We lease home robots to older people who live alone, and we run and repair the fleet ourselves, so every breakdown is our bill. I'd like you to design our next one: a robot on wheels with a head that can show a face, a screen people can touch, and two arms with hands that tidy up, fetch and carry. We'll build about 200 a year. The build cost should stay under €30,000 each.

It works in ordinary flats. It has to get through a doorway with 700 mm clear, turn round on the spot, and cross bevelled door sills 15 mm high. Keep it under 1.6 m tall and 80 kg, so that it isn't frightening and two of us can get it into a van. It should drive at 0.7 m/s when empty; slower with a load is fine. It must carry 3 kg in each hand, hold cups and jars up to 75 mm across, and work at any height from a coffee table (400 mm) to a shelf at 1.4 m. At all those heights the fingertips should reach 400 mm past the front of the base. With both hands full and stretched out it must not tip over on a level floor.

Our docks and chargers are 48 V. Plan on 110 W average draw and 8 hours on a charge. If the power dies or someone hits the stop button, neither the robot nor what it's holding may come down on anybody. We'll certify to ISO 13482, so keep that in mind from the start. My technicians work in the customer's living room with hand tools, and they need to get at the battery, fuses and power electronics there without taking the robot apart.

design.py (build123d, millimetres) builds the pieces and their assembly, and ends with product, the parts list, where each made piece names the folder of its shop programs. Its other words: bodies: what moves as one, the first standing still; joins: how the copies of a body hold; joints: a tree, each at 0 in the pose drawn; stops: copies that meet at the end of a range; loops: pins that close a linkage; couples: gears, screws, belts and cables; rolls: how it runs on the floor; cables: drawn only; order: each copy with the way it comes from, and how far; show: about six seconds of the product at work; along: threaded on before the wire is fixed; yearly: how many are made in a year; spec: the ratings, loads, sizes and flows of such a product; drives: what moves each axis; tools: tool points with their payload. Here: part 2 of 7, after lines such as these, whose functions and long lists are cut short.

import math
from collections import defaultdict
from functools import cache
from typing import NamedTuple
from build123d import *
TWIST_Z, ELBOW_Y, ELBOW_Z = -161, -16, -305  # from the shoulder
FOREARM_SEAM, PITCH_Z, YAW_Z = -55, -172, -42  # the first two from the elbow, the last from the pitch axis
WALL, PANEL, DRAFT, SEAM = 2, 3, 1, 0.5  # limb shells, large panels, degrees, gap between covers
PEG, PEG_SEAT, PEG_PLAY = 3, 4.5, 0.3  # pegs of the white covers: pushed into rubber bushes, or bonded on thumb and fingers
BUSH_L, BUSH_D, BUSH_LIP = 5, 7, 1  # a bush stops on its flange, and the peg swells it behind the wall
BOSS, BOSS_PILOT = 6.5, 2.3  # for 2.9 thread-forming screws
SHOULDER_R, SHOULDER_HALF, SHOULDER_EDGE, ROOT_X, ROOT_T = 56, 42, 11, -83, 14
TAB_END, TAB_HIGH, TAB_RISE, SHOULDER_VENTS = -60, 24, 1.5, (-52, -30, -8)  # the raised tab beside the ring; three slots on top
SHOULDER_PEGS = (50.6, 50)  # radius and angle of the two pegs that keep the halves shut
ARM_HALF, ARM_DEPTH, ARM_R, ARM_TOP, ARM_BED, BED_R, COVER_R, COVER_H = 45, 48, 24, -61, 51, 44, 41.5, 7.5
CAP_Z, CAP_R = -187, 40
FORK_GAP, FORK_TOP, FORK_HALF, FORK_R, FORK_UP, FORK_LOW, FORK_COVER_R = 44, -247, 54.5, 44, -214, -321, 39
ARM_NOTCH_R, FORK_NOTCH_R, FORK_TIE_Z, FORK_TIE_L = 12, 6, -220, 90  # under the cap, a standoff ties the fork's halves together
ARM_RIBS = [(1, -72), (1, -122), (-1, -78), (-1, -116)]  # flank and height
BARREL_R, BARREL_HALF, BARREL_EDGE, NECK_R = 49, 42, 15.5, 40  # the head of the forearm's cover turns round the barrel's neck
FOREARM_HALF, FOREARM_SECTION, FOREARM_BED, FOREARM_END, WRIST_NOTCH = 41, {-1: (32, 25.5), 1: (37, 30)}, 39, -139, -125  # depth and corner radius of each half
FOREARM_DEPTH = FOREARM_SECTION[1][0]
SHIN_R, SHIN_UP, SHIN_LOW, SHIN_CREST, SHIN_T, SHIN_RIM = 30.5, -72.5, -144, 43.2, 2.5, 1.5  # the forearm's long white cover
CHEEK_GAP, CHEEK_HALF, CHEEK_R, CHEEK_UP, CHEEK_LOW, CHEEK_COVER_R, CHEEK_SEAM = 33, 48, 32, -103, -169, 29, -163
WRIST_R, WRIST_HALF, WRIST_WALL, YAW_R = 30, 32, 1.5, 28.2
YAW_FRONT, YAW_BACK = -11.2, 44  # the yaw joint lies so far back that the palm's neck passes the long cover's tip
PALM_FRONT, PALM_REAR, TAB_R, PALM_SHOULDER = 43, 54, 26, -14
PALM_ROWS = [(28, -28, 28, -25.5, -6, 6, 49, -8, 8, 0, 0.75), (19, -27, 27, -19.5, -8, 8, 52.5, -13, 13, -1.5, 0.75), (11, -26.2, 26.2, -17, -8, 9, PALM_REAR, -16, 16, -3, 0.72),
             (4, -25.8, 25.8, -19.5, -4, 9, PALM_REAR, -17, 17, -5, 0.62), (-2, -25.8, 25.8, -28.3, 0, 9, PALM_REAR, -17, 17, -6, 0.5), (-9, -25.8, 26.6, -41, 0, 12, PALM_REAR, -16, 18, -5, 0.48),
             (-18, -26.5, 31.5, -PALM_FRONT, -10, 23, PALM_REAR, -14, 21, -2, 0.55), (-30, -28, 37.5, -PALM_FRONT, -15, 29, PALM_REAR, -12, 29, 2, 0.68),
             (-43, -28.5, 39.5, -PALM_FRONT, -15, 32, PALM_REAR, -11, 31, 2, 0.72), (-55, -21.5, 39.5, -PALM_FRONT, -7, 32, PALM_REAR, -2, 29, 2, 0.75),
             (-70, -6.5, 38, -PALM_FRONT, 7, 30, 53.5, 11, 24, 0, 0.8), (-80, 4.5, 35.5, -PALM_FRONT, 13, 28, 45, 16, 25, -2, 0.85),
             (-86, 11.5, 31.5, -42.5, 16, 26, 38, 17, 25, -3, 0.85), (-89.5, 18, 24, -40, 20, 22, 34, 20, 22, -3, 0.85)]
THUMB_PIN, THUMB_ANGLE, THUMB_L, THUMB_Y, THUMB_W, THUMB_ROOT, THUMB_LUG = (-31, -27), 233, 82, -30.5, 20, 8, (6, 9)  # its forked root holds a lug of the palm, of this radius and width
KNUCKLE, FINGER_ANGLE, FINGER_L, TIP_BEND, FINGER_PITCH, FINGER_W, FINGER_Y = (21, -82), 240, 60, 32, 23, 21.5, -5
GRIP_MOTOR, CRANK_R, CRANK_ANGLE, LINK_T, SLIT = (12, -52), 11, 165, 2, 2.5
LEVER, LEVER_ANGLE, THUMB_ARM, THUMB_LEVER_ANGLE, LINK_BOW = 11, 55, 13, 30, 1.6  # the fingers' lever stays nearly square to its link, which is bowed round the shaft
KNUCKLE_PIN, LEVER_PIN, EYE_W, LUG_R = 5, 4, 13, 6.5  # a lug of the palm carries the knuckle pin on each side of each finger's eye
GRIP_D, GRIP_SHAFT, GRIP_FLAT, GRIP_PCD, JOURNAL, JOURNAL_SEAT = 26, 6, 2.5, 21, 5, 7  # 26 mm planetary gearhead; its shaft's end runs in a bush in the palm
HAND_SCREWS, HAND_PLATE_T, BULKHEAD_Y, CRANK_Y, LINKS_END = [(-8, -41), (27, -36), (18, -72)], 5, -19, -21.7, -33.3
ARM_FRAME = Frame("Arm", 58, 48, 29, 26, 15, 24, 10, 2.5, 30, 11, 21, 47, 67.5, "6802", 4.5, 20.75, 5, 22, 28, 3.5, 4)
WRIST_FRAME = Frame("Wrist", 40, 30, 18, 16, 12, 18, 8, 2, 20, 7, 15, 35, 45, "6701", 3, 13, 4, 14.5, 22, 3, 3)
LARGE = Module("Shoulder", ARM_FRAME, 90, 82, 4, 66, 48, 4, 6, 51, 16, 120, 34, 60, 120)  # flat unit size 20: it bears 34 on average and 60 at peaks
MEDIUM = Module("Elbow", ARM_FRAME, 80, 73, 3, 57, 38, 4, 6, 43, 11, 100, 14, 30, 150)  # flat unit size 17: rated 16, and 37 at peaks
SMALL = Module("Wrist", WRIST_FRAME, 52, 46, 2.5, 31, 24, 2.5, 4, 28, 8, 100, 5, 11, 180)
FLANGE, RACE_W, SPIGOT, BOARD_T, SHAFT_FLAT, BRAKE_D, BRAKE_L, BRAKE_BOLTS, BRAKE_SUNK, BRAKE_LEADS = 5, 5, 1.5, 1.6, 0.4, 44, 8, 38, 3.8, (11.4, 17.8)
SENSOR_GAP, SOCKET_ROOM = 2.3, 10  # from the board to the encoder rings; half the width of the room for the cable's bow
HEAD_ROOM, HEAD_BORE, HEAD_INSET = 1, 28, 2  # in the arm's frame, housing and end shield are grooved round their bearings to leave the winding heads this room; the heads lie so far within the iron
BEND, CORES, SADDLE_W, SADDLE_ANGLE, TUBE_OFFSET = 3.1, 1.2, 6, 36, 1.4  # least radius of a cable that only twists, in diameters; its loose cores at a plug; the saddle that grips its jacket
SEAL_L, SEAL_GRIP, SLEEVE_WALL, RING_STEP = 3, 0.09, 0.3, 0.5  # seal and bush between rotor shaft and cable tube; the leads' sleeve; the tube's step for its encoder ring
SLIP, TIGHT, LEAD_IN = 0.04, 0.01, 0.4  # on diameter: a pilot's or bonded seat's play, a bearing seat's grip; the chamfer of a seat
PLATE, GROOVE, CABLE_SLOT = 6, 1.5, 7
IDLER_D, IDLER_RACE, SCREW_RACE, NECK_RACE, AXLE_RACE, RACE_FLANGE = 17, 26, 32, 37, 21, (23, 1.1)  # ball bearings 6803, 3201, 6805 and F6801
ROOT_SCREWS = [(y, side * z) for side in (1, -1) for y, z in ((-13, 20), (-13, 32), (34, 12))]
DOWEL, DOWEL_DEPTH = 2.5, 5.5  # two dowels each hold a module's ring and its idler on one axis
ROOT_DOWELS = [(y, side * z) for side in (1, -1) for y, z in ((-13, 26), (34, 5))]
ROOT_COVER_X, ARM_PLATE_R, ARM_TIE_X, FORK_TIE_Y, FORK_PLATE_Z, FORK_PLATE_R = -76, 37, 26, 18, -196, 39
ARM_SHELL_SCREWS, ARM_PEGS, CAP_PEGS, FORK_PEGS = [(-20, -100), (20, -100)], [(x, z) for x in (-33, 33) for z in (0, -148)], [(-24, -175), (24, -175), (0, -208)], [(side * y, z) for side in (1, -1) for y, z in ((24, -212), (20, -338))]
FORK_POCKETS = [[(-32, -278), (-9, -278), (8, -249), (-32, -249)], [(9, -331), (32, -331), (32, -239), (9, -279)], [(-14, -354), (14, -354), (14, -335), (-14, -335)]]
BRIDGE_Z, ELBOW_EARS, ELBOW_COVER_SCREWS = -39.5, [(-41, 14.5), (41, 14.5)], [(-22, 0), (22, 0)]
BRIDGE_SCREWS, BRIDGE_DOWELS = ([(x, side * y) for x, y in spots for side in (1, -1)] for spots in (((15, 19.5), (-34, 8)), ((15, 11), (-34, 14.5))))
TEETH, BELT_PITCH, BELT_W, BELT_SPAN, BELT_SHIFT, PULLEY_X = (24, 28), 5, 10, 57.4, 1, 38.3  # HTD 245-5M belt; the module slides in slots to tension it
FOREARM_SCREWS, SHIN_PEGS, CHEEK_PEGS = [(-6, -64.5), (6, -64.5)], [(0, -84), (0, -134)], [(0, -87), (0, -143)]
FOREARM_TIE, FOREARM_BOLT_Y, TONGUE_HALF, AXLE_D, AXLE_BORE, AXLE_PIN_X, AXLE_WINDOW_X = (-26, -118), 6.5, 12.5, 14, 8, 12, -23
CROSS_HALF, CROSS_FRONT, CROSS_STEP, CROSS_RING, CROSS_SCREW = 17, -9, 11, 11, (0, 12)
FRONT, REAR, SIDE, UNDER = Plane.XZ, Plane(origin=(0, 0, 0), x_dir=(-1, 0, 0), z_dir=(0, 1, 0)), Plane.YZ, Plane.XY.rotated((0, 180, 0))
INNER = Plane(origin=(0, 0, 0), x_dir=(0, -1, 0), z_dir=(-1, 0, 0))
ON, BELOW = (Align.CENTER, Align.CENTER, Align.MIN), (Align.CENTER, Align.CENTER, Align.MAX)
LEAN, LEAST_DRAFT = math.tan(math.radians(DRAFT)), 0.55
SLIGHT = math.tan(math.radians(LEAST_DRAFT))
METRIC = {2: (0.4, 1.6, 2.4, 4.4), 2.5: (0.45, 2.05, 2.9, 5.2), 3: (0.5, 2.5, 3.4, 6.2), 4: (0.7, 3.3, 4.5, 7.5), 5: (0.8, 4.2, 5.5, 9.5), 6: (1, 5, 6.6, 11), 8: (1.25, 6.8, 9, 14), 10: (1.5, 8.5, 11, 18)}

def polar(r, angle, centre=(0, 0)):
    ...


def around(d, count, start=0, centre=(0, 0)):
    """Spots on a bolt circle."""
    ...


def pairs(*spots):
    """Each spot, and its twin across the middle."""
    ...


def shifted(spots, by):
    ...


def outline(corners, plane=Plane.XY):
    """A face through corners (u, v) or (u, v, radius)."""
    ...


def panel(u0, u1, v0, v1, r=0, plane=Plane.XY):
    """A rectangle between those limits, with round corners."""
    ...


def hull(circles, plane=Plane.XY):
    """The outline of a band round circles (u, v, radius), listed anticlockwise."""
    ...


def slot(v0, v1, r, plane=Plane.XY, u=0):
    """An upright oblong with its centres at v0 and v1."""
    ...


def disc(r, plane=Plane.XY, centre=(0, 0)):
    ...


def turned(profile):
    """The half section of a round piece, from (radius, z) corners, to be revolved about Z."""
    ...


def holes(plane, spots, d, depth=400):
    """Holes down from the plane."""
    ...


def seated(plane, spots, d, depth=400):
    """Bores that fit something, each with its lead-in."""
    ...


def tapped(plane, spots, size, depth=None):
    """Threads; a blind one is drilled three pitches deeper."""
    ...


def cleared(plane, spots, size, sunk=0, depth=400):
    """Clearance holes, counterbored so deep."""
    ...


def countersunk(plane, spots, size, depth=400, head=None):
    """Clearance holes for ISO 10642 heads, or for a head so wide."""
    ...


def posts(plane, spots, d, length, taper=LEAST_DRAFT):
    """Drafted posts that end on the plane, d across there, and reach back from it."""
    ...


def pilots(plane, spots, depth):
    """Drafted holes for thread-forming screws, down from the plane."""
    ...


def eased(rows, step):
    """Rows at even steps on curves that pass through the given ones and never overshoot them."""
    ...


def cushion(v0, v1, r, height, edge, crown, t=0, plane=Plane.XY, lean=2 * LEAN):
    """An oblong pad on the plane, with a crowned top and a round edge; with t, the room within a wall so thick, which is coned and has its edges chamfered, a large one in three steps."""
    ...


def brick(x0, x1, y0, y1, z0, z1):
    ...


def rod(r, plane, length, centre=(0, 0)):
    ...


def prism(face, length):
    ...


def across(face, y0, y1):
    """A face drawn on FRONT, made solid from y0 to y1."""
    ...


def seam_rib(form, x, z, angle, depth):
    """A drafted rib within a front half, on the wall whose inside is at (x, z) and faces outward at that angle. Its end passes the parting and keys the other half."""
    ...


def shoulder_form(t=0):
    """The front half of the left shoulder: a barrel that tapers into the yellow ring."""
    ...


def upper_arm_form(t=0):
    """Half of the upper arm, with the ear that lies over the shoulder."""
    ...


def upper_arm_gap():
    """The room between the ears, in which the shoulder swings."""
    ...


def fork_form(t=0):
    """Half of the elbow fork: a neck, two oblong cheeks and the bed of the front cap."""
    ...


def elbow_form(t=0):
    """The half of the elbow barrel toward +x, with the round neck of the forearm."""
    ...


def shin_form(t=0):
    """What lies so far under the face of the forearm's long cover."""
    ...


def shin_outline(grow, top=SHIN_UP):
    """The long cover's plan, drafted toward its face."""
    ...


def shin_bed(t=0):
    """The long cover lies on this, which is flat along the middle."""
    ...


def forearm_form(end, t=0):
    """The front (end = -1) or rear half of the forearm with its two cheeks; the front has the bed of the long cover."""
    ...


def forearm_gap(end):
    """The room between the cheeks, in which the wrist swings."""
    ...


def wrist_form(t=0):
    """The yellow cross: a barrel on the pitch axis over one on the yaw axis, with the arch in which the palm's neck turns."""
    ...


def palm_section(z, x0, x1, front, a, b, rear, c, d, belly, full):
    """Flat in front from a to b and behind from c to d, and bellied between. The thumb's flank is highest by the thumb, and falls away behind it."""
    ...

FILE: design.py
@cache
def palm_form():
    """The left palm and its back as one, with the neck that rises into the wrist's arch."""
    body = Solid.make_loft([palm_section(*row) for row in eased(PALM_ROWS, 6.5)])
    corners = outline([(-40, 0), (40, 0), (40, 40), (-40, 40)], FRONT) - disc(TAB_R, FRONT)
    wrist = disc(YAW_R + 0.8, FRONT) + panel(-40, 40, PALM_SHOULDER, 40, 0, FRONT)
    return body - across(corners, -60, 60) - across(wrist, YAW_FRONT - 0.4, YAW_BACK) - brick(-50, 50, -PALM_FRONT - 9, -PALM_FRONT + 0.4, -99, 0)


# ---------------------------------------------------------------- joint modules: the output face is z = 0, the body lies below it
def link_spots(m):
    """An arm module has eight holes, of which two take the screws that keep it together."""
    return around(m.bolts, 4, 45) + around(m.bolts, 2) * (m is not SMALL)


def keeper_spots(m):
    return around(m.bolts, 2, 0 if m is SMALL else 90)


def out_spots(m):
    return around(m.out_bolts, m.count, 45 if m is SMALL else 0)


def tie_spots(f):
    return around(f.body - 5, 3, 90)


def lead_spot(f):
    return (0, -f.lead_r)


def seat(m):
    """Depth of the flange's back, on which the module sits in its link."""
    return m.frame.gear + FLANGE


def keeper(m):
    """Length of the two screws that keep the reducer on a loose module, and the depth of their seats."""
    length = 14 if m is SMALL else 16
    return length, seat(m) - length - 0.8


def housing_section(m):
    """Outside from the rear to the front, and the bore from the rear to the front. The stator's iron stops on the step in the bore."""
    f, front = m.frame, SPIGOT - m.frame.gear
    body, nose, grip, race = (f.body - SLIP) / 2, (m.gear_d + 4 - SLIP) / 2, (f.race - TIGHT) / 2, -f.race_z - f.race_w
    outside = [(body - 0.5, -f.end), (body, 0.5 - f.end), (body, -seat(m)), (m.d / 2 - 0.3, -seat(m)), (m.d / 2, 0.3 - seat(m)), (m.d / 2, -f.gear), (nose, -f.gear), (nose, front - 0.3), (nose - 0.3, front)]
    bore = [(f.stator / 2 + 0.3, -f.end), (f.stator / 2, 0.3 - f.end), (f.stator / 2, -f.stack_z), (head_step(f), -f.stack_z), (head_step(f), race), (grip + 0.3, race), (grip, race + 0.3),
            (grip, -f.race_z), (f.race / 2 - 1.2, -f.race_z), (f.race / 2 - 1.2, front)]
    return outside, bore


def head_step(f):
    return f.stator / 2 - (HEAD_INSET - HEAD_ROOM / 2 if f is ARM_FRAME else HEAD_INSET / 3)


def head_groove(way):
    """The room of the arm motor's winding heads in the housing (way = 1) or in the end shield: inner and outer radius, mouth and floor."""
    f = ARM_FRAME
    mouth, iron = (-f.race_z - f.race_w, -f.stack_z) if way > 0 else (SPIGOT - f.end, -f.stack_z - LARGE.stack)
    return HEAD_BORE / 2, head_step(f), mouth, iron + way * (f.heads + HEAD_ROOM)


def cut_head_groove(way):
    inner, outer, *ends = head_groove(way)
    add(Solid.revolve(turned([(inner, ends[0]), (outer, ends[0]), (outer, ends[1]), (inner, ends[1])]), 360, Axis.Z), mode=Mode.SUBTRACT)


def make_housing(m):
    outside, bore = housing_section(m)
    with BuildPart() as housing:
        revolve(turned(outside + bore[::-1]), Axis.Z)
        cleared(Plane.XY, link_spots(m), m.bolt)
        tapped(Plane.XY, keeper_spots(m), m.bolt)
        tapped(UNDER.offset(m.frame.end), tie_spots(m.frame), m.frame.tie, 9.5)
        if m.frame is ARM_FRAME:
            cut_head_groove(1)
    return housing.part


def shield_wall(f):
    return -f.end - f.race_w - 0.5


def shield_section(f):
    """Outside and bore from the front, and the rear pocket from its mouth."""
    front, wall, nose = SPIGOT - f.end, shield_wall(f), (f.stator - SLIP) / 2
    outside = [(nose - 0.3, front), (nose, front - 0.3), (nose, -f.end), (f.body / 2 - 0.5, -f.end), (f.body / 2 - 0.2, -f.end - 0.3), (f.body / 2 - 0.2, -f.board)]
    bore = [(f.race / 2 + 0.3, front), (f.race / 2, front - 0.3), (f.race / 2, front - f.race_w - 0.6), (f.race / 2 - 1.4, front - f.race_w - 0.6), (f.race / 2 - 1.4, wall)]
    pocket = [(f.stator / 2 + 0.3, -f.board), (f.stator / 2, 0.3 - f.board), (f.stator / 2, wall)]
    return outside, bore, pocket


def make_end_shield(f):
    """Carries the rear bearing, the brake and, on its rim, the board."""
    outside, bore, pocket = shield_section(f)
    with BuildPart() as shield:
        revolve(turned(outside + pocket + bore[::-1]), Axis.Z)
        cleared(Plane.XY, tie_spots(f), f.tie)
        holes(Plane.XY, [lead_spot(f)], f.lead)
        if f is ARM_FRAME:
            tapped(Plane.XY, around(BRAKE_BOLTS, 2), 2.5)
            cut_head_groove(-1)
    return shield.part


def hub(f):
    """What bears on a rotor bearing's inner ring is so wide, and keeps off its outer ring."""
    return f.shaft + (2.5 if f is ARM_FRAME else 1.8)


def shaft_section(f, stock=0):
    """The outside from the front to the rear: wave generator and bearing, the rotor's shoulder and seat, bearing, brake hub and encoder ring. The bearings' seats are ground."""
    r, collar, front, rear, race = (f.shaft + TIGHT) / 2 + stock, hub(f) / 2, -f.ring - 2.5, 4 - f.board, -f.race_z - f.race_w
    return [(r - 0.3, front), (r, front - 0.5), (r, race), (collar, race), (collar, race - 0.4), (collar + 1, race - 0.4), (collar + 1, -f.stack_z), (collar, -f.stack_z),
            (collar, SPIGOT - f.end), (r, SPIGOT - f.end), (r, rear + 0.5), (r - 0.3, rear)]


def shaft_mouth(f, way):
    """From its mouth inward: the seat of the seal in the shaft's front (way = -1), or of the tube's bush in its rear."""
    end, r = shaft_section(f)[0 if way < 0 else -1][1], f.tube / 2 + 1
    return [(r + 0.2, end), (r, end + way * 0.2), (r, end + way * SEAL_L), (r - 0.5, end + way * SEAL_L)]


def shaft_flats(f):
    """From where to where the flats run that drive the wave generator and, in the arm, the brake's hub."""
    return [(1.5 - f.gear, 0)] + [(-f.board, -f.end - 5.3)] * (f is ARM_FRAME)


def flat_in_bore(f, play, z0, z1):
    return brick(f.shaft / 2 - SHAFT_FLAT + play / 2, f.shaft / 2 + 0.5, -3, 3, z0, z1)


def make_rotor_shaft(f):
    outside = shaft_section(f)
    with BuildPart() as shaft:
        revolve(turned(outside + shaft_mouth(f, 1) + shaft_mouth(f, -1)[::-1]), Axis.Z)
        add([flat_in_bore(f, 0, *span) for span in shaft_flats(f)], mode=Mode.SUBTRACT)
    return shaft.part


def tube_section(f):
    """Outside and bore from the front."""
    r, step, bore, end = f.tube / 2, (f.tube - RING_STEP) / 2, f.tube / 2 - 1, 1.5 - f.board
    return [(r - 0.3, -3), (r, -3.3), (r, 3.7 - f.board), (step, 3.7 - f.board), (step, end + 0.2), (step - 0.2, end)], [(bore, -3), (bore, end + 0.3), (bore + 0.3, end)]


def make_cable_tube(f):
    """Turns with the output, keeps the cable off the rotor and carries the output's encoder ring; its rear runs in a bush in the rotor shaft."""
    outside, bore = tube_section(f)
    with BuildPart() as tube:
        revolve(turned(outside + bore[::-1]), Axis.Z)
    return tube.part


def make_driver_board(f):
    with BuildPart() as board:
        Cylinder(f.body / 2 - 0.2, BOARD_T, align=ON)
        holes(Plane.XY.offset(BOARD_T), [(0, 0)], f.tube - 1)
        holes(Plane.XY.offset(BOARD_T), tie_spots(f), f.tie + 0.2)
    return board.part


def make_ring(bore, d, z0, z1):
    """A bought ring: stator, rotor, race, washer or spring."""
    with BuildPart() as ring:
        revolve(turned([(bore / 2, z0), (d / 2, z0), (d / 2, z1), (bore / 2, z1)]), Axis.Z)
    return ring.part


def make_lead_bush(f):
    return make_ring(f.lead - 2 * SLEEVE_WALL, f.lead + SLIP, shield_wall(f), head_groove(-1)[3] if f is ARM_FRAME else SPIGOT - f.end)


def make_tube_ring(f, way):
    """The seal that keeps the reducer's grease out of the rotor shaft (way = -1), or the bush that centres the cable tube."""
    end = shaft_mouth(f, way)[0][1]
    return make_ring(f.tube + SLIP, f.tube + 2 + (SEAL_GRIP if way < 0 else SLIP), *sorted((end, end + way * SEAL_L)))


def make_liner(bore, hole, t):
    """Keeps a cable off the edge of a hole: it lies in a wall from z = 0 to t."""
    r = (hole + SLIP) / 2
    with BuildPart() as liner:
        revolve(turned([(bore / 2, 0), (r, 0), (r, t), (r + 0.6, t), (r + 0.6, t + 0.8), (bore / 2 + 0.4, t + 0.8), (bore / 2, t + 0.4)]), Axis.Z)
    return liner.part


def saddle_eye(f):
    """Radius and depth at which a saddle holds its cable."""
    return f.body / 2 + 1 + f.cord / 2, -f.board - BOARD_T - 1.4 * f.cord


def make_saddle(f):
    """Bonded to the end shield, on its +x side. Its tie grips the jacket, so that the joint's twist stays in the tube and never reaches a plug."""
    r, z = saddle_eye(f)
    with BuildPart() as saddle:
        extrude(outline([(f.body / 2 - 1, 8 - f.board), (r - f.cord / 2 + 0.6, 8 - f.board), (r + f.cord / 2 + 1, z + f.cord), (r + f.cord / 2 + 1, z - f.cord / 2 - 1, 2), (f.body / 2 - 1, z - f.cord / 2 - 1)], FRONT), SADDLE_W / 2, both=True)
        add([rod(f.body / 2 - 0.2, Plane.XY, -f.board), rod(f.body / 2, Plane.XY.offset(-f.board), -20)], mode=Mode.SUBTRACT)
        holes(FRONT.offset(10), [(r, z)], f.cord)
    return saddle.part


def make_wave_washer(f):
    return make_ring(f.race - f.race_w + 0.5, f.race - 0.4, 0, 0.6)


def make_outer_race(m):
    with BuildPart() as race:
        add(make_ring(m.out_d + 0.1, m.d, -m.frame.ring, -WALL - 1.2 if m is LARGE else -1))
        cleared(Plane.XY.offset(-1), link_spots(m), m.bolt, 3 if m is SMALL else 7)
        cleared(Plane.XY.offset(-1), keeper_spots(m), m.bolt, keeper(m)[1] - 1)
    return race.part


def make_output_race(m):
    """The cable tube stops on its lip, which flares toward the output."""
    f, nose, grip, lip = m.frame, (m.frame.pilot - SLIP) / 2, m.frame.tube / 2 - TIGHT, m.frame.tube / 2 - 1
    with BuildPart() as race:
        revolve(turned([(grip, -f.ring), (m.out_d / 2, -f.ring), (m.out_d / 2, 0), (nose, 0), (nose, SPIGOT - 0.3), (nose - 0.3, SPIGOT), (nose - 1.5, SPIGOT), (lip, -2.5), (lip, -3), (grip, -3)]), Axis.Z)
        holes(Plane.XY, out_spots(m), m.out_bolt, f.ring - 1)
    return race.part


def make_circular_spline(m):
    f, r = m.frame, m.gear_d / 2
    with BuildPart() as spline:
        revolve(turned([(r + 0.05, -f.ring - 0.5), (m.out_d / 2 + 1, -f.ring - 0.5), (m.out_d / 2 + 1, -f.ring), (m.d / 2, -f.ring), (m.d / 2, -f.gear), (r + 2, -f.gear), (r + 2, 1.7 - f.gear), (r + 0.05, 1.7 - f.gear)]), Axis.Z)
        cleared(Plane.XY, link_spots(m) + keeper_spots(m), m.bolt)
    return spline.part


def make_flexspline(m):
    f, r = m.frame, m.gear_d / 2
    with BuildPart() as cup:
        revolve(turned([(f.tube / 2 + 0.5, -f.ring), (r, -f.ring), (r, 2 - f.gear), (r - 0.8, 2 - f.gear), (r - 0.8, -f.ring - 1.5), (f.tube / 2 + 0.5, -f.ring - 1.5)]), Axis.Z)
    return cup.part


def make_wave_generator(m):
    """Its hub stops on the front bearing's inner ring."""
    f, bore = m.frame, m.frame.shaft - 2 * TIGHT
    with BuildPart() as cam:
        add([make_ring(bore, m.gear_d - 1.7, 2 - f.gear, -f.ring - 2.5), make_ring(bore, hub(f), -f.race_z, 2 - f.gear), flat_in_bore(f, SLIP, 2 - f.gear, -f.ring - 2.5)])
    return cam.part


def make_stator(m):
    """The iron, with a winding head at each end."""
    f, front, rear = m.frame, -m.frame.stack_z, -m.frame.stack_z - m.stack
    bore, r, inner, outer = f.rotor / 2 + 0.4, (f.stator - SLIP) / 2, f.rotor / 2 + 0.8, head_step(f) - HEAD_ROOM / 2
    with BuildPart() as stator:
        revolve(turned([(bore, front), (inner, front), (inner, front + f.heads), (outer, front + f.heads), (outer, front), (r, front),
                        (r, rear), (outer, rear), (outer, rear - f.heads), (inner, rear - f.heads), (inner, rear), (bore, rear)]), Axis.Z)
    return stator.part


def make_rotor(m):
    return make_ring(hub(m.frame) + SLIP, m.frame.rotor, -m.frame.stack_z - m.stack, -m.frame.stack_z)


def make_brake_body():
    top = shield_wall(ARM_FRAME)
    with BuildPart() as brake:
        revolve(turned([(15, top), (BRAKE_D / 2, top), (BRAKE_D / 2, top - BRAKE_L), (9.6, top - BRAKE_L), (9.6, top - 3), (15, top - 3)]), Axis.Z)
        cleared(UNDER.offset(BRAKE_L - top), around(BRAKE_BOLTS, 2), 2.5, BRAKE_SUNK)
        holes(Plane.XY, [lead_spot(ARM_FRAME)], ARM_FRAME.lead)
    return brake.part


def make_brake_disc():
    """Its hub stops on the rear bearing's inner ring."""
    f, top = ARM_FRAME, -ARM_FRAME.end - 5.8
    bore, collar, front, rear = (f.shaft - TIGHT) / 2, hub(f) / 2, SPIGOT - f.end - f.race_w, 6.2 - f.board
    with BuildPart() as friction:
        revolve(turned([(bore, front), (collar, front), (collar, top), (14.5, top), (14.5, top - 2.5), (9.5, top - 2.5), (9.5, rear), (bore, rear)]), Axis.Z)
        add(flat_in_bore(f, SLIP, rear, top))
    return friction.part


def make_rotor_magnet(f):
    """It stops on the brake's hub or, at the wrist, on the rear bearing's inner ring."""
    r, z = (f.shaft - TIGHT) / 2, 4 - f.board
    rim, top = min(r + 6, f.lead_r - f.lead / 2), min(z + 2.2, shield_wall(f) - 0.4)
    with BuildPart() as ring:
        revolve(turned([(r, top), (rim, top), (rim, SENSOR_GAP - f.board), (r + 3, SENSOR_GAP - f.board), (r + 3, z), (r, z)]), Axis.Z)
        if f is WRIST_FRAME:
            add(make_ring(2 * r, hub(f), top, SPIGOT - f.end - f.race_w))
    return ring.part


def make_output_magnet(f):
    return make_ring(f.tube - RING_STEP + SLIP / 2, f.shaft + 3, SENSOR_GAP - f.board, 3.7 - f.board)


# Output faces of the arm's modules, each in the frame of a link beside it
PITCH_OUT = Plane((ROOT_X, 0, 0), (0, 0, 1), (1, 0, 0))
ROLL_OUT = FRONT.offset(SHOULDER_HALF + 1)
TWIST_OUT = UNDER.offset(-TWIST_Z)
ROLL_CASE, TWIST_CASE = (Plane(face.origin, face.y_dir, face.z_dir) for face in (ROLL_OUT, TWIST_OUT))  # turned so that the boards' sockets lie in the open
ELBOW_CASE = Plane((FORK_GAP, 0, 0), (0, 1, 0), (1, 0, 0))
ELBOW_OUT = Plane((FORK_GAP, ELBOW_Y, ELBOW_Z), (0, 0, 1), (1, 0, 0))
FOREARM_OUT = Plane.XY.offset(BRIDGE_Z)
BELT_OUT = Plane((CHEEK_GAP + 1, 0, PITCH_Z + BELT_SPAN), (0, 1, 0), (1, 0, 0))
YAW_OUT = REAR.offset(YAW_BACK)
YAW_CASE = YAW_OUT.shift_origin((0, YAW_BACK, YAW_Z))


def module_seat(plane, m):
    """Bore and threads that take a module by its flange."""
    seated(plane.offset(-seat(m)), [(0, 0)], m.frame.body)
    tapped(plane, link_spots(m), m.bolt)


def output_seat(plane, m):
    """Pilot bore for a module's output."""
    seated(-plane, [(0, 0)], m.frame.pilot)


def idler_stub(plane, reach):
    """The hollow stub that carries a fork's second bearing."""
    r, tip = (IDLER_D + TIGHT) / 2, reach + RACE_W
    add(plane * Solid.revolve(turned([(0, 0), (9.8, 0), (9.8, reach), (r, reach), (r, tip - LEAD_IN), (r - LEAD_IN, tip), (0, tip)]), 360, Axis.Z))
    holes(plane.offset(tip), [(0, 0)], 11)


def idler_seat(plane, spot):
    """The seat of that bearing, with a shoulder for its outer ring."""
    seated(plane, [spot], IDLER_RACE - TIGHT, RACE_W)
    holes(plane, [spot], IDLER_RACE - 2.5)


# ---------------------------------------------------------------- arm frames, milled
ROOT_FACE, RING_Y, TWIST_SEAT = ROOT_X + ROOT_T, seat(LARGE) - SHOULDER_HALF - 1, TWIST_Z + seat(MEDIUM)
ARM_IN, ARM_OUTER, FORK_OUTER, SIDE_OUTER = SHOULDER_HALF + 1, SHOULDER_HALF + 1 + PLATE, FORK_GAP + PLATE, CHEEK_GAP + 5
ELBOW_SEAT, FOREARM_SEAT, CROSS_SEAT = FORK_GAP - seat(MEDIUM), BRIDGE_Z - seat(SMALL), YAW_BACK - seat(SMALL)
FOREARM_BOLTS = pairs((FOREARM_BOLT_Y, FOREARM_SEAT - 5))


def make_shoulder_root():
    """Bolted to the pitch module's output; the roll module's ring and the idler stand on it."""
    with BuildPart() as root:
        extrude(disc(42.5, SIDE.offset(ROOT_X)) & panel(-40, 40, -40, 40, 0, SIDE.offset(ROOT_X)), ROOT_T)
        output_seat(PITCH_OUT, LARGE)
        cleared(PITCH_OUT.offset(ROOT_T), out_spots(LARGE), 4, 6)
        cleared(INNER.offset(-ROOT_X), [(-y, z) for y, z in ROOT_SCREWS], 4, 6)
        holes(SIDE.offset(ROOT_FACE), ROOT_DOWELS, DOWEL)
        tapped(FRONT.offset(40), [(ROOT_COVER_X, 0)], 3, 8)
        tapped(REAR.offset(40), [(-ROOT_COVER_X, 0)], 3, 8)
    return root.part


def make_shoulder_ring():
    face = FRONT.offset(-RING_Y)
    with BuildPart() as ring:
        extrude(hull([(0, 0, LARGE.d / 2 + 1), (ROOT_FACE - 5, 33, 3), (ROOT_FACE - 5, -33, 3)], face) & panel(ROOT_FACE, 50, -50, 50, 0, face), 8, dir=(0, 1, 0))
        module_seat(ROLL_CASE, LARGE)
        extrude(panel(ROOT_FACE + 6, -38, -11, 11, 5, FRONT), 40, both=True, mode=Mode.SUBTRACT)  # the cable's way
        tapped(INNER.offset(-ROOT_FACE), [(-y, z) for y, z in ROOT_SCREWS if y < 0], 4, 9)
        holes(INNER.offset(-ROOT_FACE), [(-y, z) for y, z in ROOT_DOWELS if y < 0], DOWEL, DOWEL_DEPTH)
    return ring.part


def make_shoulder_idler():
    with BuildPart() as idler:
        extrude(outline([(ROOT_FACE, -17), (17, -17, 17), (17, 17, 17), (ROOT_FACE, 17)], FRONT.offset(-30)), -8)
        idler_stub(REAR.offset(38), ARM_IN - 38)
        extrude(hull([(25, 0, CABLE_SLOT / 2), (-50, 0, CABLE_SLOT / 2)], FRONT.offset(-30)), -5, mode=Mode.SUBTRACT)
        extrude(hull([(25, 0, SOCKET_ROOM), (-46, 0, SOCKET_ROOM)], FRONT.offset(-30)), -2.5, mode=Mode.SUBTRACT)
        tapped(INNER.offset(-ROOT_FACE), [(-y, z) for y, z in ROOT_SCREWS if y > 0], 4, 9)
        holes(INNER.offset(-ROOT_FACE), [(-y, z) for y, z in ROOT_DOWELS if y > 0], DOWEL, DOWEL_DEPTH)
    return idler.part


def make_arm_plate(driven):
    """The upper arm's front plate sits on the roll output, its rear plate holds the idler bearing."""
    face = FRONT.offset(ARM_OUTER)
    with BuildPart() as plate:
        extrude(outline([(-ARM_PLATE_R, TWIST_SEAT - 7, 5), (ARM_PLATE_R, TWIST_SEAT - 7, 5), (ARM_PLATE_R, ARM_PLATE_R, ARM_PLATE_R), (-ARM_PLATE_R, ARM_PLATE_R, ARM_PLATE_R)], face), -PLATE)
        extrude(panel(-50, 50, TWIST_SEAT - SLIP / 2, TWIST_SEAT + 8 + SLIP / 2, 0, ROLL_OUT), GROOVE, mode=Mode.SUBTRACT)
        extrude(panel(-22, 22, -90, -42, 8, face), -PLATE, mode=Mode.SUBTRACT)
        cleared(face, pairs((ARM_TIE_X, TWIST_SEAT + 4)), 5)
        tapped(face, ARM_SHELL_SCREWS, 3)
        holes(face, [spot for spot in ARM_PEGS if spot[1] > TWIST_SEAT], PEG_SEAT + 1)
        if driven:
            output_seat(ROLL_OUT, LARGE)
            cleared(face, out_spots(LARGE), 4)
            extrude(panel(-CABLE_SLOT / 2, CABLE_SLOT / 2, -45, 0, 0, face), -4.5, mode=Mode.SUBTRACT)
        else:
            idler_seat(-ROLL_OUT, (0, 0))
    return plate.part


def make_twist_ring():
    with BuildPart() as ring:
        extrude(panel(-ARM_PLATE_R, ARM_PLATE_R, -ARM_IN - GROOVE, ARM_IN + GROOVE, 2, Plane.XY.offset(TWIST_SEAT)), 8)
        module_seat(TWIST_CASE, MEDIUM)
        for edge in (FRONT, REAR):
            tapped(edge.offset(ARM_IN + GROOVE), pairs((ARM_TIE_X, TWIST_SEAT + 4)), 5, 11)
    return ring.part

def make_fork_head():
    """A hollow hub on the twist output, with a cross that carries the two cheeks and the shells."""
    reach, tongue, under = FORK_GAP + GROOVE, ARM_BED - WALL, UNDER.offset(4 - FORK_PLATE_Z)
    with BuildPart() as head:
        corners = [(reach, 25, 2), (22, 25, 6), (8, tongue, 2), (-8, tongue, 2), (-22, 25, 6), (-reach, 25, 2)]
        extrude(outline(corners + [(-x, -y, r) for x, y, r in corners], under), -8)
        add(rod(26.5, TWIST_OUT, TWIST_Z - FORK_PLATE_Z))
        holes(under, [(0, 0)], 46.5, TWIST_Z - FORK_PLATE_Z + 4 - PLATE)
        output_seat(TWIST_OUT, MEDIUM)
        cleared(under, out_spots(MEDIUM), 4)
        for edge in (SIDE, INNER):
            tapped(edge.offset(reach), pairs((FORK_TIE_Y, FORK_PLATE_Z)), 5, 13)
        for edge in (FRONT, REAR):
            tapped(edge.offset(tongue), [(0, FORK_PLATE_Z)], 3, 7)
    return head.part


def make_fork_cheek(driven):
    """The cheek on the elbow's output, or the one that holds the idler bearing."""
    side = 1 if driven else -1
    face, axis = SIDE.offset(side * FORK_GAP), (ELBOW_Y, ELBOW_Z)
    outside = SIDE.offset(FORK_OUTER if driven else -FORK_GAP)
    with BuildPart() as cheek:
        extrude(slot(FORK_LOW, FORK_UP, FORK_PLATE_R, face), side * PLATE)
        extrude(panel(-50, 50, FORK_PLATE_Z - 4 - SLIP / 2, FORK_PLATE_Z + 4 + SLIP / 2, 0, face), side * GROOVE, mode=Mode.SUBTRACT)
        extrude(panel(-24, 26, -243, -222, 8, outside), -PLATE, mode=Mode.SUBTRACT)
        for corners in FORK_POCKETS:
            extrude(outline([(*corner, 5.5) for corner in corners], SIDE.offset(side * (FORK_GAP + 2))), side * PLATE, mode=Mode.SUBTRACT)
        cleared(outside, pairs((FORK_TIE_Y, FORK_PLATE_Z)), 5)
        holes(outside, FORK_PEGS, PEG_SEAT)
        if driven:
            output_seat(ELBOW_OUT, MEDIUM)
            countersunk(ELBOW_OUT.offset(PLATE), out_spots(MEDIUM), 4)
            extrude(hull([(*axis, CABLE_SLOT / 2), (*polar(76, 60, axis), CABLE_SLOT / 2)], outside), -4.5, mode=Mode.SUBTRACT)
        else:
            idler_seat(face, axis)
    return cheek.part


def make_elbow_bridge():
    """Sits on the forearm's twist output and carries the elbow module's ring and the idler."""
    under = UNDER.offset(-BRIDGE_Z)
    with BuildPart() as bridge:
        extrude(outline([(ELBOW_SEAT, -24, 2), (ELBOW_SEAT, 24, 2), (-37.5, 17.3, 4), (-37.5, -17.3, 4)], FOREARM_OUT), PLATE)
        output_seat(FOREARM_OUT, SMALL)
        cleared(FOREARM_OUT.offset(PLATE), out_spots(SMALL), 2.5, 2.5)
        extrude(hull([(0, 0, CABLE_SLOT / 2), (-29, 0, CABLE_SLOT / 2)], FOREARM_OUT.offset(PLATE)), -4, mode=Mode.SUBTRACT)
        cleared(under, [(-x, y) for x, y in BRIDGE_SCREWS], 3)
        for x, y in BRIDGE_SCREWS:
            extrude(hull([(x, y, METRIC[3][3] / 2), (x + math.copysign(9, x), y, METRIC[3][3] / 2)], FOREARM_OUT), 3, mode=Mode.SUBTRACT)
        extrude(panel(-45, -31, -30, 30, 0, FOREARM_OUT), 1.5, mode=Mode.SUBTRACT)  # room for the barrel's round edge
        holes(FOREARM_OUT.offset(PLATE), BRIDGE_DOWELS, DOWEL)
    return bridge.part


def bridge_foot(side):
    """Threads and dowel holes in the foot of the ring (side 1) or of the idler."""
    foot = UNDER.offset(-BRIDGE_Z - PLATE)
    tapped(foot, [(-x, y) for x, y in BRIDGE_SCREWS if side * x > 0], 3, 8)
    holes(foot, [(-x, y) for x, y in BRIDGE_DOWELS if side * x > 0], DOWEL, DOWEL_DEPTH)


def make_elbow_ring():
    face, rim = SIDE.offset(ELBOW_SEAT), (0, 0, MEDIUM.d / 2 + 1)
    with BuildPart() as ring:
        extrude(hull([(*ELBOW_EARS[1], 3), rim, (*ELBOW_EARS[0], 3), rim], face) & panel(-50, 50, BRIDGE_Z + PLATE, 50, 0, face), PLATE, dir=(-1, 0, 0))
        module_seat(ELBOW_CASE, MEDIUM)
        cleared(face, ELBOW_EARS, 3)
        bridge_foot(1)
    return ring.part


def make_elbow_idler():
    foot = BRIDGE_Z + PLATE
    with BuildPart() as idler:
        extrude(outline([(-18, foot), (18, foot), (28, 3, 6), (0, 22, 14), (-28, 3, 6)], INNER.offset(30)), 8)
        idler_stub(INNER.offset(38), FORK_GAP - 38)
        extrude(slot(foot - 5, 30, CABLE_SLOT / 2, INNER.offset(30)), 5, mode=Mode.SUBTRACT)
        extrude(slot(foot - 5, 30, SOCKET_ROOM, INNER.offset(30)), 1.3, mode=Mode.SUBTRACT)
        tapped(INNER.offset(38), ELBOW_COVER_SCREWS, 3)
        bridge_foot(-1)
    return idler.part


def make_forearm_ring():
    reach, front = CHEEK_GAP + 1, FOREARM_BED - WALL
    with BuildPart() as ring:
        extrude(outline([(reach, -13, 2), (reach, 13, 2), (11, FOREARM_DEPTH - WALL, 4), (-11, FOREARM_DEPTH - WALL, 4), (-reach, 13, 2), (-reach, -13, 2), (-10.5, -front, 4), (10.5, -front, 4)], Plane.XY.offset(FOREARM_SEAT)), -10)
        module_seat(FOREARM_OUT, SMALL)
        for edge in (SIDE, INNER):
            tapped(edge.offset(reach), FOREARM_BOLTS, 4, 9)
        tapped(FRONT.offset(front), FOREARM_SCREWS, 3, 7)
        tapped(REAR.offset(FOREARM_DEPTH - WALL), FOREARM_SCREWS[:1], 3, 7)
    return ring.part


def make_forearm_plate(driven):
    """The side plate that carries the pitch module and the belt, or the one that the cable passes."""
    face = SIDE.offset(SIDE_OUTER)
    with BuildPart() as plate:
        extrude(slot(CHEEK_LOW, CHEEK_UP, CHEEK_R - 3.5, face), -5)
        extrude(panel(-TONGUE_HALF, TONGUE_HALF, CHEEK_UP, FOREARM_SEAT + 0.5, 2, face), -5)
        fillet(plate.edges().filter_by(Axis.X).filter_by(lambda e: abs(abs(e.center().Y) - TONGUE_HALF) < 0.1 and e.center().Z < -70), 6)
        extrude(panel(-20, 20, FOREARM_SEAT - 10, 0, 0, SIDE.offset(CHEEK_GAP)), 1, mode=Mode.SUBTRACT)
        holes(INNER.offset(-CHEEK_GAP), [(0, PITCH_Z)], RACE_FLANGE[0] + 0.5, RACE_FLANGE[1])
        seated(INNER.offset(-CHEEK_GAP - RACE_FLANGE[1]), [(0, PITCH_Z)], AXLE_RACE - TIGHT)
        holes(face, [(0, PITCH_Z + BELT_SPAN)], SMALL.out_d + 3)
        holes(face, CHEEK_PEGS, PEG_SEAT)
        countersunk(face, FOREARM_BOLTS, 4)
        if driven:
            for y, z in shifted(link_spots(SMALL), (0, PITCH_Z + BELT_SPAN)):
                for d, depth in zip(METRIC[2.5][2:], (5, 2.5)):
                    extrude(slot(z - BELT_SHIFT, z + BELT_SHIFT, d / 2, face, y), -depth, mode=Mode.SUBTRACT)
    return plate.part


def pulley_radius(teeth):
    """HTD 5M: the tips lie 0.57 inside the pitch line."""
    return teeth * BELT_PITCH / math.tau - 0.57


def pulley_teeth(plane, teeth):
    """A guide flange and the toothed rim, standing on the plane. The two pulleys have their flanges on opposite sides of the belt."""
    add(rod(pulley_radius(teeth) + 1.4, plane, 0.8))
    with BuildSketch(plane) as rim:
        Circle(pulley_radius(teeth))
        with PolarLocations(pulley_radius(teeth) - 0.55, teeth):
            Circle(1.65, mode=Mode.SUBTRACT)
    extrude(rim.sketch, BELT_W + 1.2)


def make_drive_pulley():
    top = PULLEY_X + BELT_W + 1 - CHEEK_GAP
    with BuildPart() as pulley:
        Cylinder(SMALL.out_d / 2, top, align=ON)
        pulley_teeth(-Plane.XY.offset(top), TEETH[0])
        output_seat(Plane.XY, SMALL)
        cleared(Plane.XY.offset(top), out_spots(SMALL), 2.5, top - 5)
    return pulley.part


def make_wrist_pulley():
    with BuildPart() as pulley:
        pulley_teeth(Plane.XY, TEETH[1])
        holes(Plane.XY.offset(20), [(0, 0)], WRIST_FRAME.shaft + SLIP)
        holes(SIDE.offset(30), [(0, 5.5)], 3, 44)
    return pulley.part


def make_wrist_belt():
    with BuildPart() as belt:
        for grow, mode in ((1.7, Mode.ADD), (0, Mode.SUBTRACT)):
            extrude(hull([(0, z, pulley_radius(teeth) + grow) for z, teeth in zip((BELT_SPAN, 0), TEETH)], SIDE.offset(PULLEY_X + 1)), BELT_W, mode=mode)
    return belt.part


def axle_section(stock=0):
    r, body, end = (WRIST_FRAME.shaft + TIGHT) / 2 + stock, (AXLE_D - SLIP / 2) / 2 + stock, PULLEY_X + BELT_W + 1.2
    return [(r - 0.3, end), (r, end - 0.5), (r, CHEEK_GAP), (body, CHEEK_GAP), (body, -CHEEK_GAP), (r, -CHEEK_GAP), (r, 0.5 - SIDE_OUTER), (r - 0.3, -SIDE_OUTER)]


def make_wrist_axle():
    """Hollow, with a window for the cable, and cross holes for the pins of cross and pulley."""
    outside = axle_section()
    with BuildPart() as axle:
        revolve(turned([(0, outside[0][1]), *outside, (0, outside[-1][1])]), Axis.Z)
        holes(Plane.XY.offset(60), [(0, 0)], AXLE_BORE)
        holes(SIDE.offset(10), [(0, AXLE_PIN_X), (0, PULLEY_X + 5.5)], 3)
        holes(INNER.offset(10), [(0, AXLE_WINDOW_X)], 6, 10)
    return axle.part


def make_wrist_cross():
    """Pinned on the pitch axle; it holds the yaw module."""
    face = REAR.offset(CROSS_SEAT)
    with BuildPart() as cross:
        with BuildSketch(face) as plan:
            add([disc(YAW_R - WRIST_WALL - 0.4, centre=(0, YAW_Z)), panel(-CROSS_HALF, CROSS_HALF, YAW_Z, CROSS_HALF)])
            fillet(plan.vertices().filter_by(lambda v: abs(abs(v.X) - CROSS_HALF) < 0.1), 3.5)
        extrude(amount=CROSS_FRONT - CROSS_SEAT)
        extrude(panel(-40, 40, -80, -12, 0, face.offset(-CROSS_RING)), -30, mode=Mode.SUBTRACT)
        extrude(panel(-40, 40, -2, 30, 0, face), CROSS_STEP - CROSS_SEAT, mode=Mode.SUBTRACT)
        module_seat(YAW_CASE, SMALL)
        holes(SIDE.offset(30), [(0, 0)], AXLE_D)
        holes(Plane.XY.offset(CROSS_HALF), [(AXLE_PIN_X, 0)], 3, 27)
        tapped(face, [CROSS_SCREW], 3)
    return cross.part


# ---------------------------------------------------------------- arm shells and white covers, moulded
def peg(plane, spots, height, depth):
    """Pegs that reach from within a cover on the plane down into what it is bonded to."""
    add([rod((PEG - PEG_PLAY) / 2, plane.offset(-depth), depth + height - 1, spot) for spot in spots])


def bush_pegs(plane, spots):
    """Drafted pegs for the rubber bushes in a wall whose face is the plane."""
    r, tip, length = PEG / 2 - 0.05, 0.5 - BUSH_L, BUSH_L + BUSH_LIP
    corners = [(r, 0, tip), (0, 0, tip), (0, 0, tip + length), (r + SLIGHT * length, 0, tip + length)]
    section = Face(Wire([*Wire.make_polygon(corners, close=False).edges(), Edge.make_bezier(corners[-1], corners[0])]))
    add([plane * Pos(*spot) * Solid.revolve(section, 360, Axis.Z) for spot in spots])


def shoulder_pegs():
    return [polar(SHOULDER_PEGS[0], way * SHOULDER_PEGS[1]) for way in (1, -1)]


def shoulder_vents(side=1):
    """The parting halves them."""
    return [brick(side * x - 6, side * x + 6, -1.2, 1.2, SHOULDER_R - 5, SHOULDER_R + 5) for x in SHOULDER_VENTS]


def make_shoulder_shell(side):
    """Left front and right rear (side 1), with the pegs; or left rear and right front, with the seats of their bushes."""
    tab, ends = FRONT.offset(SHOULDER_HALF - 4), REAR.offset(-BUSH_LIP * (side < 0))
    spots = [(-x, z) for x, z in shoulder_pegs()]
    with BuildPart() as shell:
        add(shoulder_form())
        extrude(outline([(ROOT_X - SEAM, -TAB_HIGH), (TAB_END, -TAB_HIGH, 5), (TAB_END, TAB_HIGH, 5), (ROOT_X - SEAM, TAB_HIGH)], tab), 4 + TAB_RISE, taper=DRAFT)
        add([shoulder_form(WALL), *shoulder_vents()], mode=Mode.SUBTRACT)
        add(posts(ends, spots, PEG + 0.1 if side > 0 else BUSH_D, SHOULDER_HALF) & shoulder_form(WALL / 2))
        if side > 0:
            for angle in (SHOULDER_PEGS[1], -SHOULDER_PEGS[1]):
                add(seam_rib(shoulder_form(WALL / 2), *polar(SHOULDER_R - WALL, angle), angle, SHOULDER_HALF)[0])
            bush_pegs(FRONT.offset(-BUSH_LIP), shoulder_pegs())
        else:
            holes(ends, spots, PEG_SEAT, BUSH_L)
            add(posts(ends, spots, PEG_SEAT - 0.1, SHOULDER_HALF, -LEAST_DRAFT) & shoulder_form(WALL), mode=Mode.SUBTRACT)
        holes(FRONT.offset(50), [(0, 0)], LARGE.out_d + 1.5)
        countersunk(FRONT.offset(SHOULDER_HALF + TAB_RISE), [(ROOT_COVER_X, 0)], 3, 9)
        if side < 0:
            mirror(shell.part, Plane.YZ, mode=Mode.REPLACE)
    return shell.part


def make_upper_arm_shell():
    bed = FRONT.offset(ARM_BED)
    with BuildPart() as shell:
        add(upper_arm_form())
        add([upper_arm_form(WALL), upper_arm_gap()], mode=Mode.SUBTRACT)
        for side, z in ARM_RIBS:
            add(seam_rib(upper_arm_form(WALL / 2), side * (ARM_HALF - WALL), z, 90 - 90 * side, ARM_BED))
        extrude(slot(-25, 0, 29, bed), -WALL, mode=Mode.SUBTRACT)
        holes(bed, pairs((ARM_TIE_X, TWIST_SEAT + 4)), 10, WALL)
        cleared(bed, ARM_SHELL_SCREWS, 3, depth=WALL)
        holes(bed, ARM_PEGS, PEG_SEAT, WALL)
    return shell.part


def fork_window():
    return prism(slot(FORK_LOW, FORK_UP, 32, SIDE.offset(FORK_OUTER)), 20)


def make_fork_shell():
    bed, tie = FRONT.offset(ARM_BED), [(0, FORK_TIE_Z)]
    with BuildPart() as shell:
        add(fork_form())
        add([fork_form(WALL), fork_window(), fork_window().mirror(Plane.YZ)], mode=Mode.SUBTRACT)
        add(posts(REAR.offset(-FORK_TIE_L / 2), tie, BOSS + 1.5, ARM_BED - WALL / 2 - FORK_TIE_L / 2))
        countersunk(bed, tie, 3, 7)
        cleared(bed, [(0, FORK_PLATE_Z)], 3, depth=WALL)
        holes(bed, CAP_PEGS, PEG_SEAT, WALL)
    return shell.part


def make_elbow_shell(outer):
    """The half round the reducer, or the half over the idler; the seam runs down the middle."""
    end = SIDE.offset(BARREL_HALF)
    with BuildPart() as shell:
        add(elbow_form())
        add(elbow_form(WALL), mode=Mode.SUBTRACT)
        if outer:
            add(posts(INNER.offset(-ELBOW_SEAT), ELBOW_EARS, BOSS, 24) & elbow_form(WALL / 2))
            pilots(INNER.offset(-ELBOW_SEAT), ELBOW_EARS, 16)
            add(posts(end, [(0, 0)], MEDIUM.d + 1.2, BARREL_HALF - ELBOW_SEAT + 1), mode=Mode.SUBTRACT)
        else:
            add(posts(INNER.offset(-38), ELBOW_COVER_SCREWS, 10.5, 3))
            holes(end, [(0, 0)], 22, 4)
            holes(end, ELBOW_COVER_SCREWS, 6.5, 2)
            cleared(end, ELBOW_COVER_SCREWS, 3, depth=5)
    return shell.part


def cheek_window():
    return prism(slot(PITCH_Z + 0.5, CHEEK_UP, 24.6, SIDE.offset(SIDE_OUTER + 1)), 20)


def make_forearm_shell(end):
    """The front (end = -1) carries the long cover; the rear is screwed to it low down."""
    bed, tie = FRONT.offset(FOREARM_BED if end < 0 else FOREARM_DEPTH), [(end * FOREARM_TIE[0], FOREARM_TIE[1])]
    with BuildPart() as shell:
        add(forearm_form(end))
        add([forearm_form(end, WALL), forearm_gap(end), cheek_window(), cheek_window().mirror(Plane.YZ)], mode=Mode.SUBTRACT)
        add(posts(REAR, tie, BOSS + (3.5 if end > 0 else 0.5), 42) & forearm_form(end, WALL / 2))
        add([brick(*sorted((side * CHEEK_GAP, side * 60)), -60, SEAM - CHEEK_R, CHEEK_SEAM - 0.4, CHEEK_SEAM + 0.4) for side in (1, -1)], mode=Mode.SUBTRACT)  # the seam across each cheek
        if end < 0:
            holes(REAR, tie, BOSS_PILOT, 9)
            add(well(REAR, tie, 3.5, 11), mode=Mode.SUBTRACT)
            countersunk(bed, FOREARM_SCREWS, 3, WALL)
            holes(bed, SHIN_PEGS, PEG_SEAT, WALL)
        else:
            add(well(REAR, tie, 6.4, WALL), mode=Mode.SUBTRACT)
            cleared(REAR, tie, 3, depth=WALL + 1)
            cleared(bed, FOREARM_SCREWS[:1], 3, depth=WALL)
    return shell.part


def well(plane, spots, d, floor):
    """The drafted shafts by which screws reach their seats, floor behind the plane."""
    return posts(plane.offset(-floor), spots, d, 150)


class Cover(NamedTuple):
    """A crowned oblong lid on a plane."""
    v0: float
    v1: float
    r: float
    height: float
    crown: float
    plane: Plane

    def form(self, t=0):
        return cushion(self.v0, self.v1, self.r, self.height, 3, self.crown, t, self.plane)


UPPER_ARM_COVER, FORK_CAP = Cover(-200, 0, COVER_R, COVER_H, 2.5, FRONT.offset(ARM_BED)), Cover(CAP_Z, -140, CAP_R, COVER_H, 2.5, FRONT.offset(ARM_BED))
FORK_COVER, CHEEK_COVER = Cover(FORK_LOW, FORK_UP, FORK_COVER_R, 6.5, 2, SIDE.offset(FORK_HALF)), Cover(CHEEK_LOW, CHEEK_UP, CHEEK_COVER_R, 5.5, 1.2, SIDE.offset(CHEEK_HALF))


def white_cover(lid, spots, gap=0, keep=None):
    """Its posts end in pegs, which go into rubber bushes in the bed, or in a plate that lies gap below it."""
    seat = lid.plane.offset(-gap)
    with BuildPart() as cover:
        add(lid.form())
        add(lid.form(WALL), mode=Mode.SUBTRACT)
        for u, v in spots:
            height = gap + lid.height - lid.crown * (u * u + max(lid.v0 - v, v - lid.v1, 0) ** 2) / lid.r ** 2
            add(posts(Plane(seat.from_local_coords((u, v, BUSH_LIP)), z_dir=-seat.z_dir), [(0, 0)], PEG + 1, height - BUSH_LIP - 1))
        bush_pegs(seat, spots)
        if keep:
            add(brick(-99, 99, -99, 99, *keep), mode=Mode.INTERSECT)
    return cover.part


def make_upper_arm_cover():
    return white_cover(UPPER_ARM_COVER, ARM_PEGS, keep=(TWIST_Z + SEAM, 99))


def make_fork_cap():
    return white_cover(FORK_CAP, CAP_PEGS, keep=(-300, TWIST_Z))


def make_fork_cover():
    return white_cover(FORK_COVER, FORK_PEGS, FORK_HALF - FORK_OUTER)


def neck_room():
    return rod(SHIN_CREST - SHIN_T + 0.1, Plane.XY.offset(FOREARM_SEAM - SEAM), 20)


def make_forearm_cover():
    """It turns with the forearm, and its head lies over the elbow's neck."""
    bed = FRONT.offset(FOREARM_BED)
    with BuildPart() as cover:
        add(shin_form() & shin_outline(0))
        fillet(cover.faces().sort_by(Axis.Y)[0].edges(), 1.8)
        add([shin_bed(), shin_form(SHIN_T - 0.2) & shin_outline(-WALL), neck_room()], mode=Mode.SUBTRACT)
        add(posts(REAR.offset(-FOREARM_BED - BUSH_LIP), SHIN_PEGS, PEG + 1, SHIN_T - 0.5))
        bush_pegs(bed, SHIN_PEGS)
    return cover.part


def make_cheek_cover():
    return white_cover(CHEEK_COVER, CHEEK_PEGS, CHEEK_HALF - SIDE_OUTER)


# ---------------------------------------------------------------- wrist and hand, sintered
def make_wrist_shell(end):
    """The yellow cross's front (end = -1) or rear."""
    face = FRONT.offset(-CROSS_FRONT) if end < 0 else REAR.offset(CROSS_STEP)
    with BuildPart() as shell:
        add(wrist_form())
        add(wrist_form(WRIST_WALL), mode=Mode.SUBTRACT)
        add(rod(4.75, face, 25, CROSS_SCREW) & wrist_form(WRIST_WALL / 2))
        holes(face.offset(30), [CROSS_SCREW], 6.5, 30 - WALL)
        cleared(face.offset(30), [CROSS_SCREW], 3, depth=31)
        holes(SIDE.offset(40), [(0, 0)], AXLE_D + 1)
        holes(YAW_CASE, [(0, 0)], SMALL.d + 1, 20)
        split(bisect_by=FRONT, keep=Keep.TOP if end < 0 else Keep.BOTTOM)
    return shell.part


def on_finger(u, back):
    """From along the finger and toward its back to the hand's x and z."""
    return polar(back, FINGER_ANGLE + 90, polar(u, FINGER_ANGLE, KNUCKLE))


CRANK_PIN, FINGER_LEVER, THUMB_LEVER = polar(CRANK_R, CRANK_ANGLE, GRIP_MOTOR), on_finger(*polar(LEVER, -LEVER_ANGLE)), polar(THUMB_ARM, THUMB_ANGLE + THUMB_LEVER_ANGLE, THUMB_PIN)
FINGER_YS, FINGERS_HALF = (-FINGER_PITCH, 0, FINGER_PITCH), FINGER_PITCH + FINGER_W / 2
HAND_PLATE = [(0, 0, 17), (*HAND_SCREWS[0], 4), (*GRIP_MOTOR, 16), (*HAND_SCREWS[2], 4), (25, -56, 5), (*HAND_SCREWS[1], 4)]
PALM_BED, PIN_ENDS = PALM_FRONT - 0.4, {KNUCKLE_PIN: (-42, 38), 2.5: (-38, 32)}  # the white plate lies on a flat; the knuckle's two pins
GRIP_BOLTS = around(GRIP_PCD, 4, CRANK_ANGLE + 45, GRIP_MOTOR)
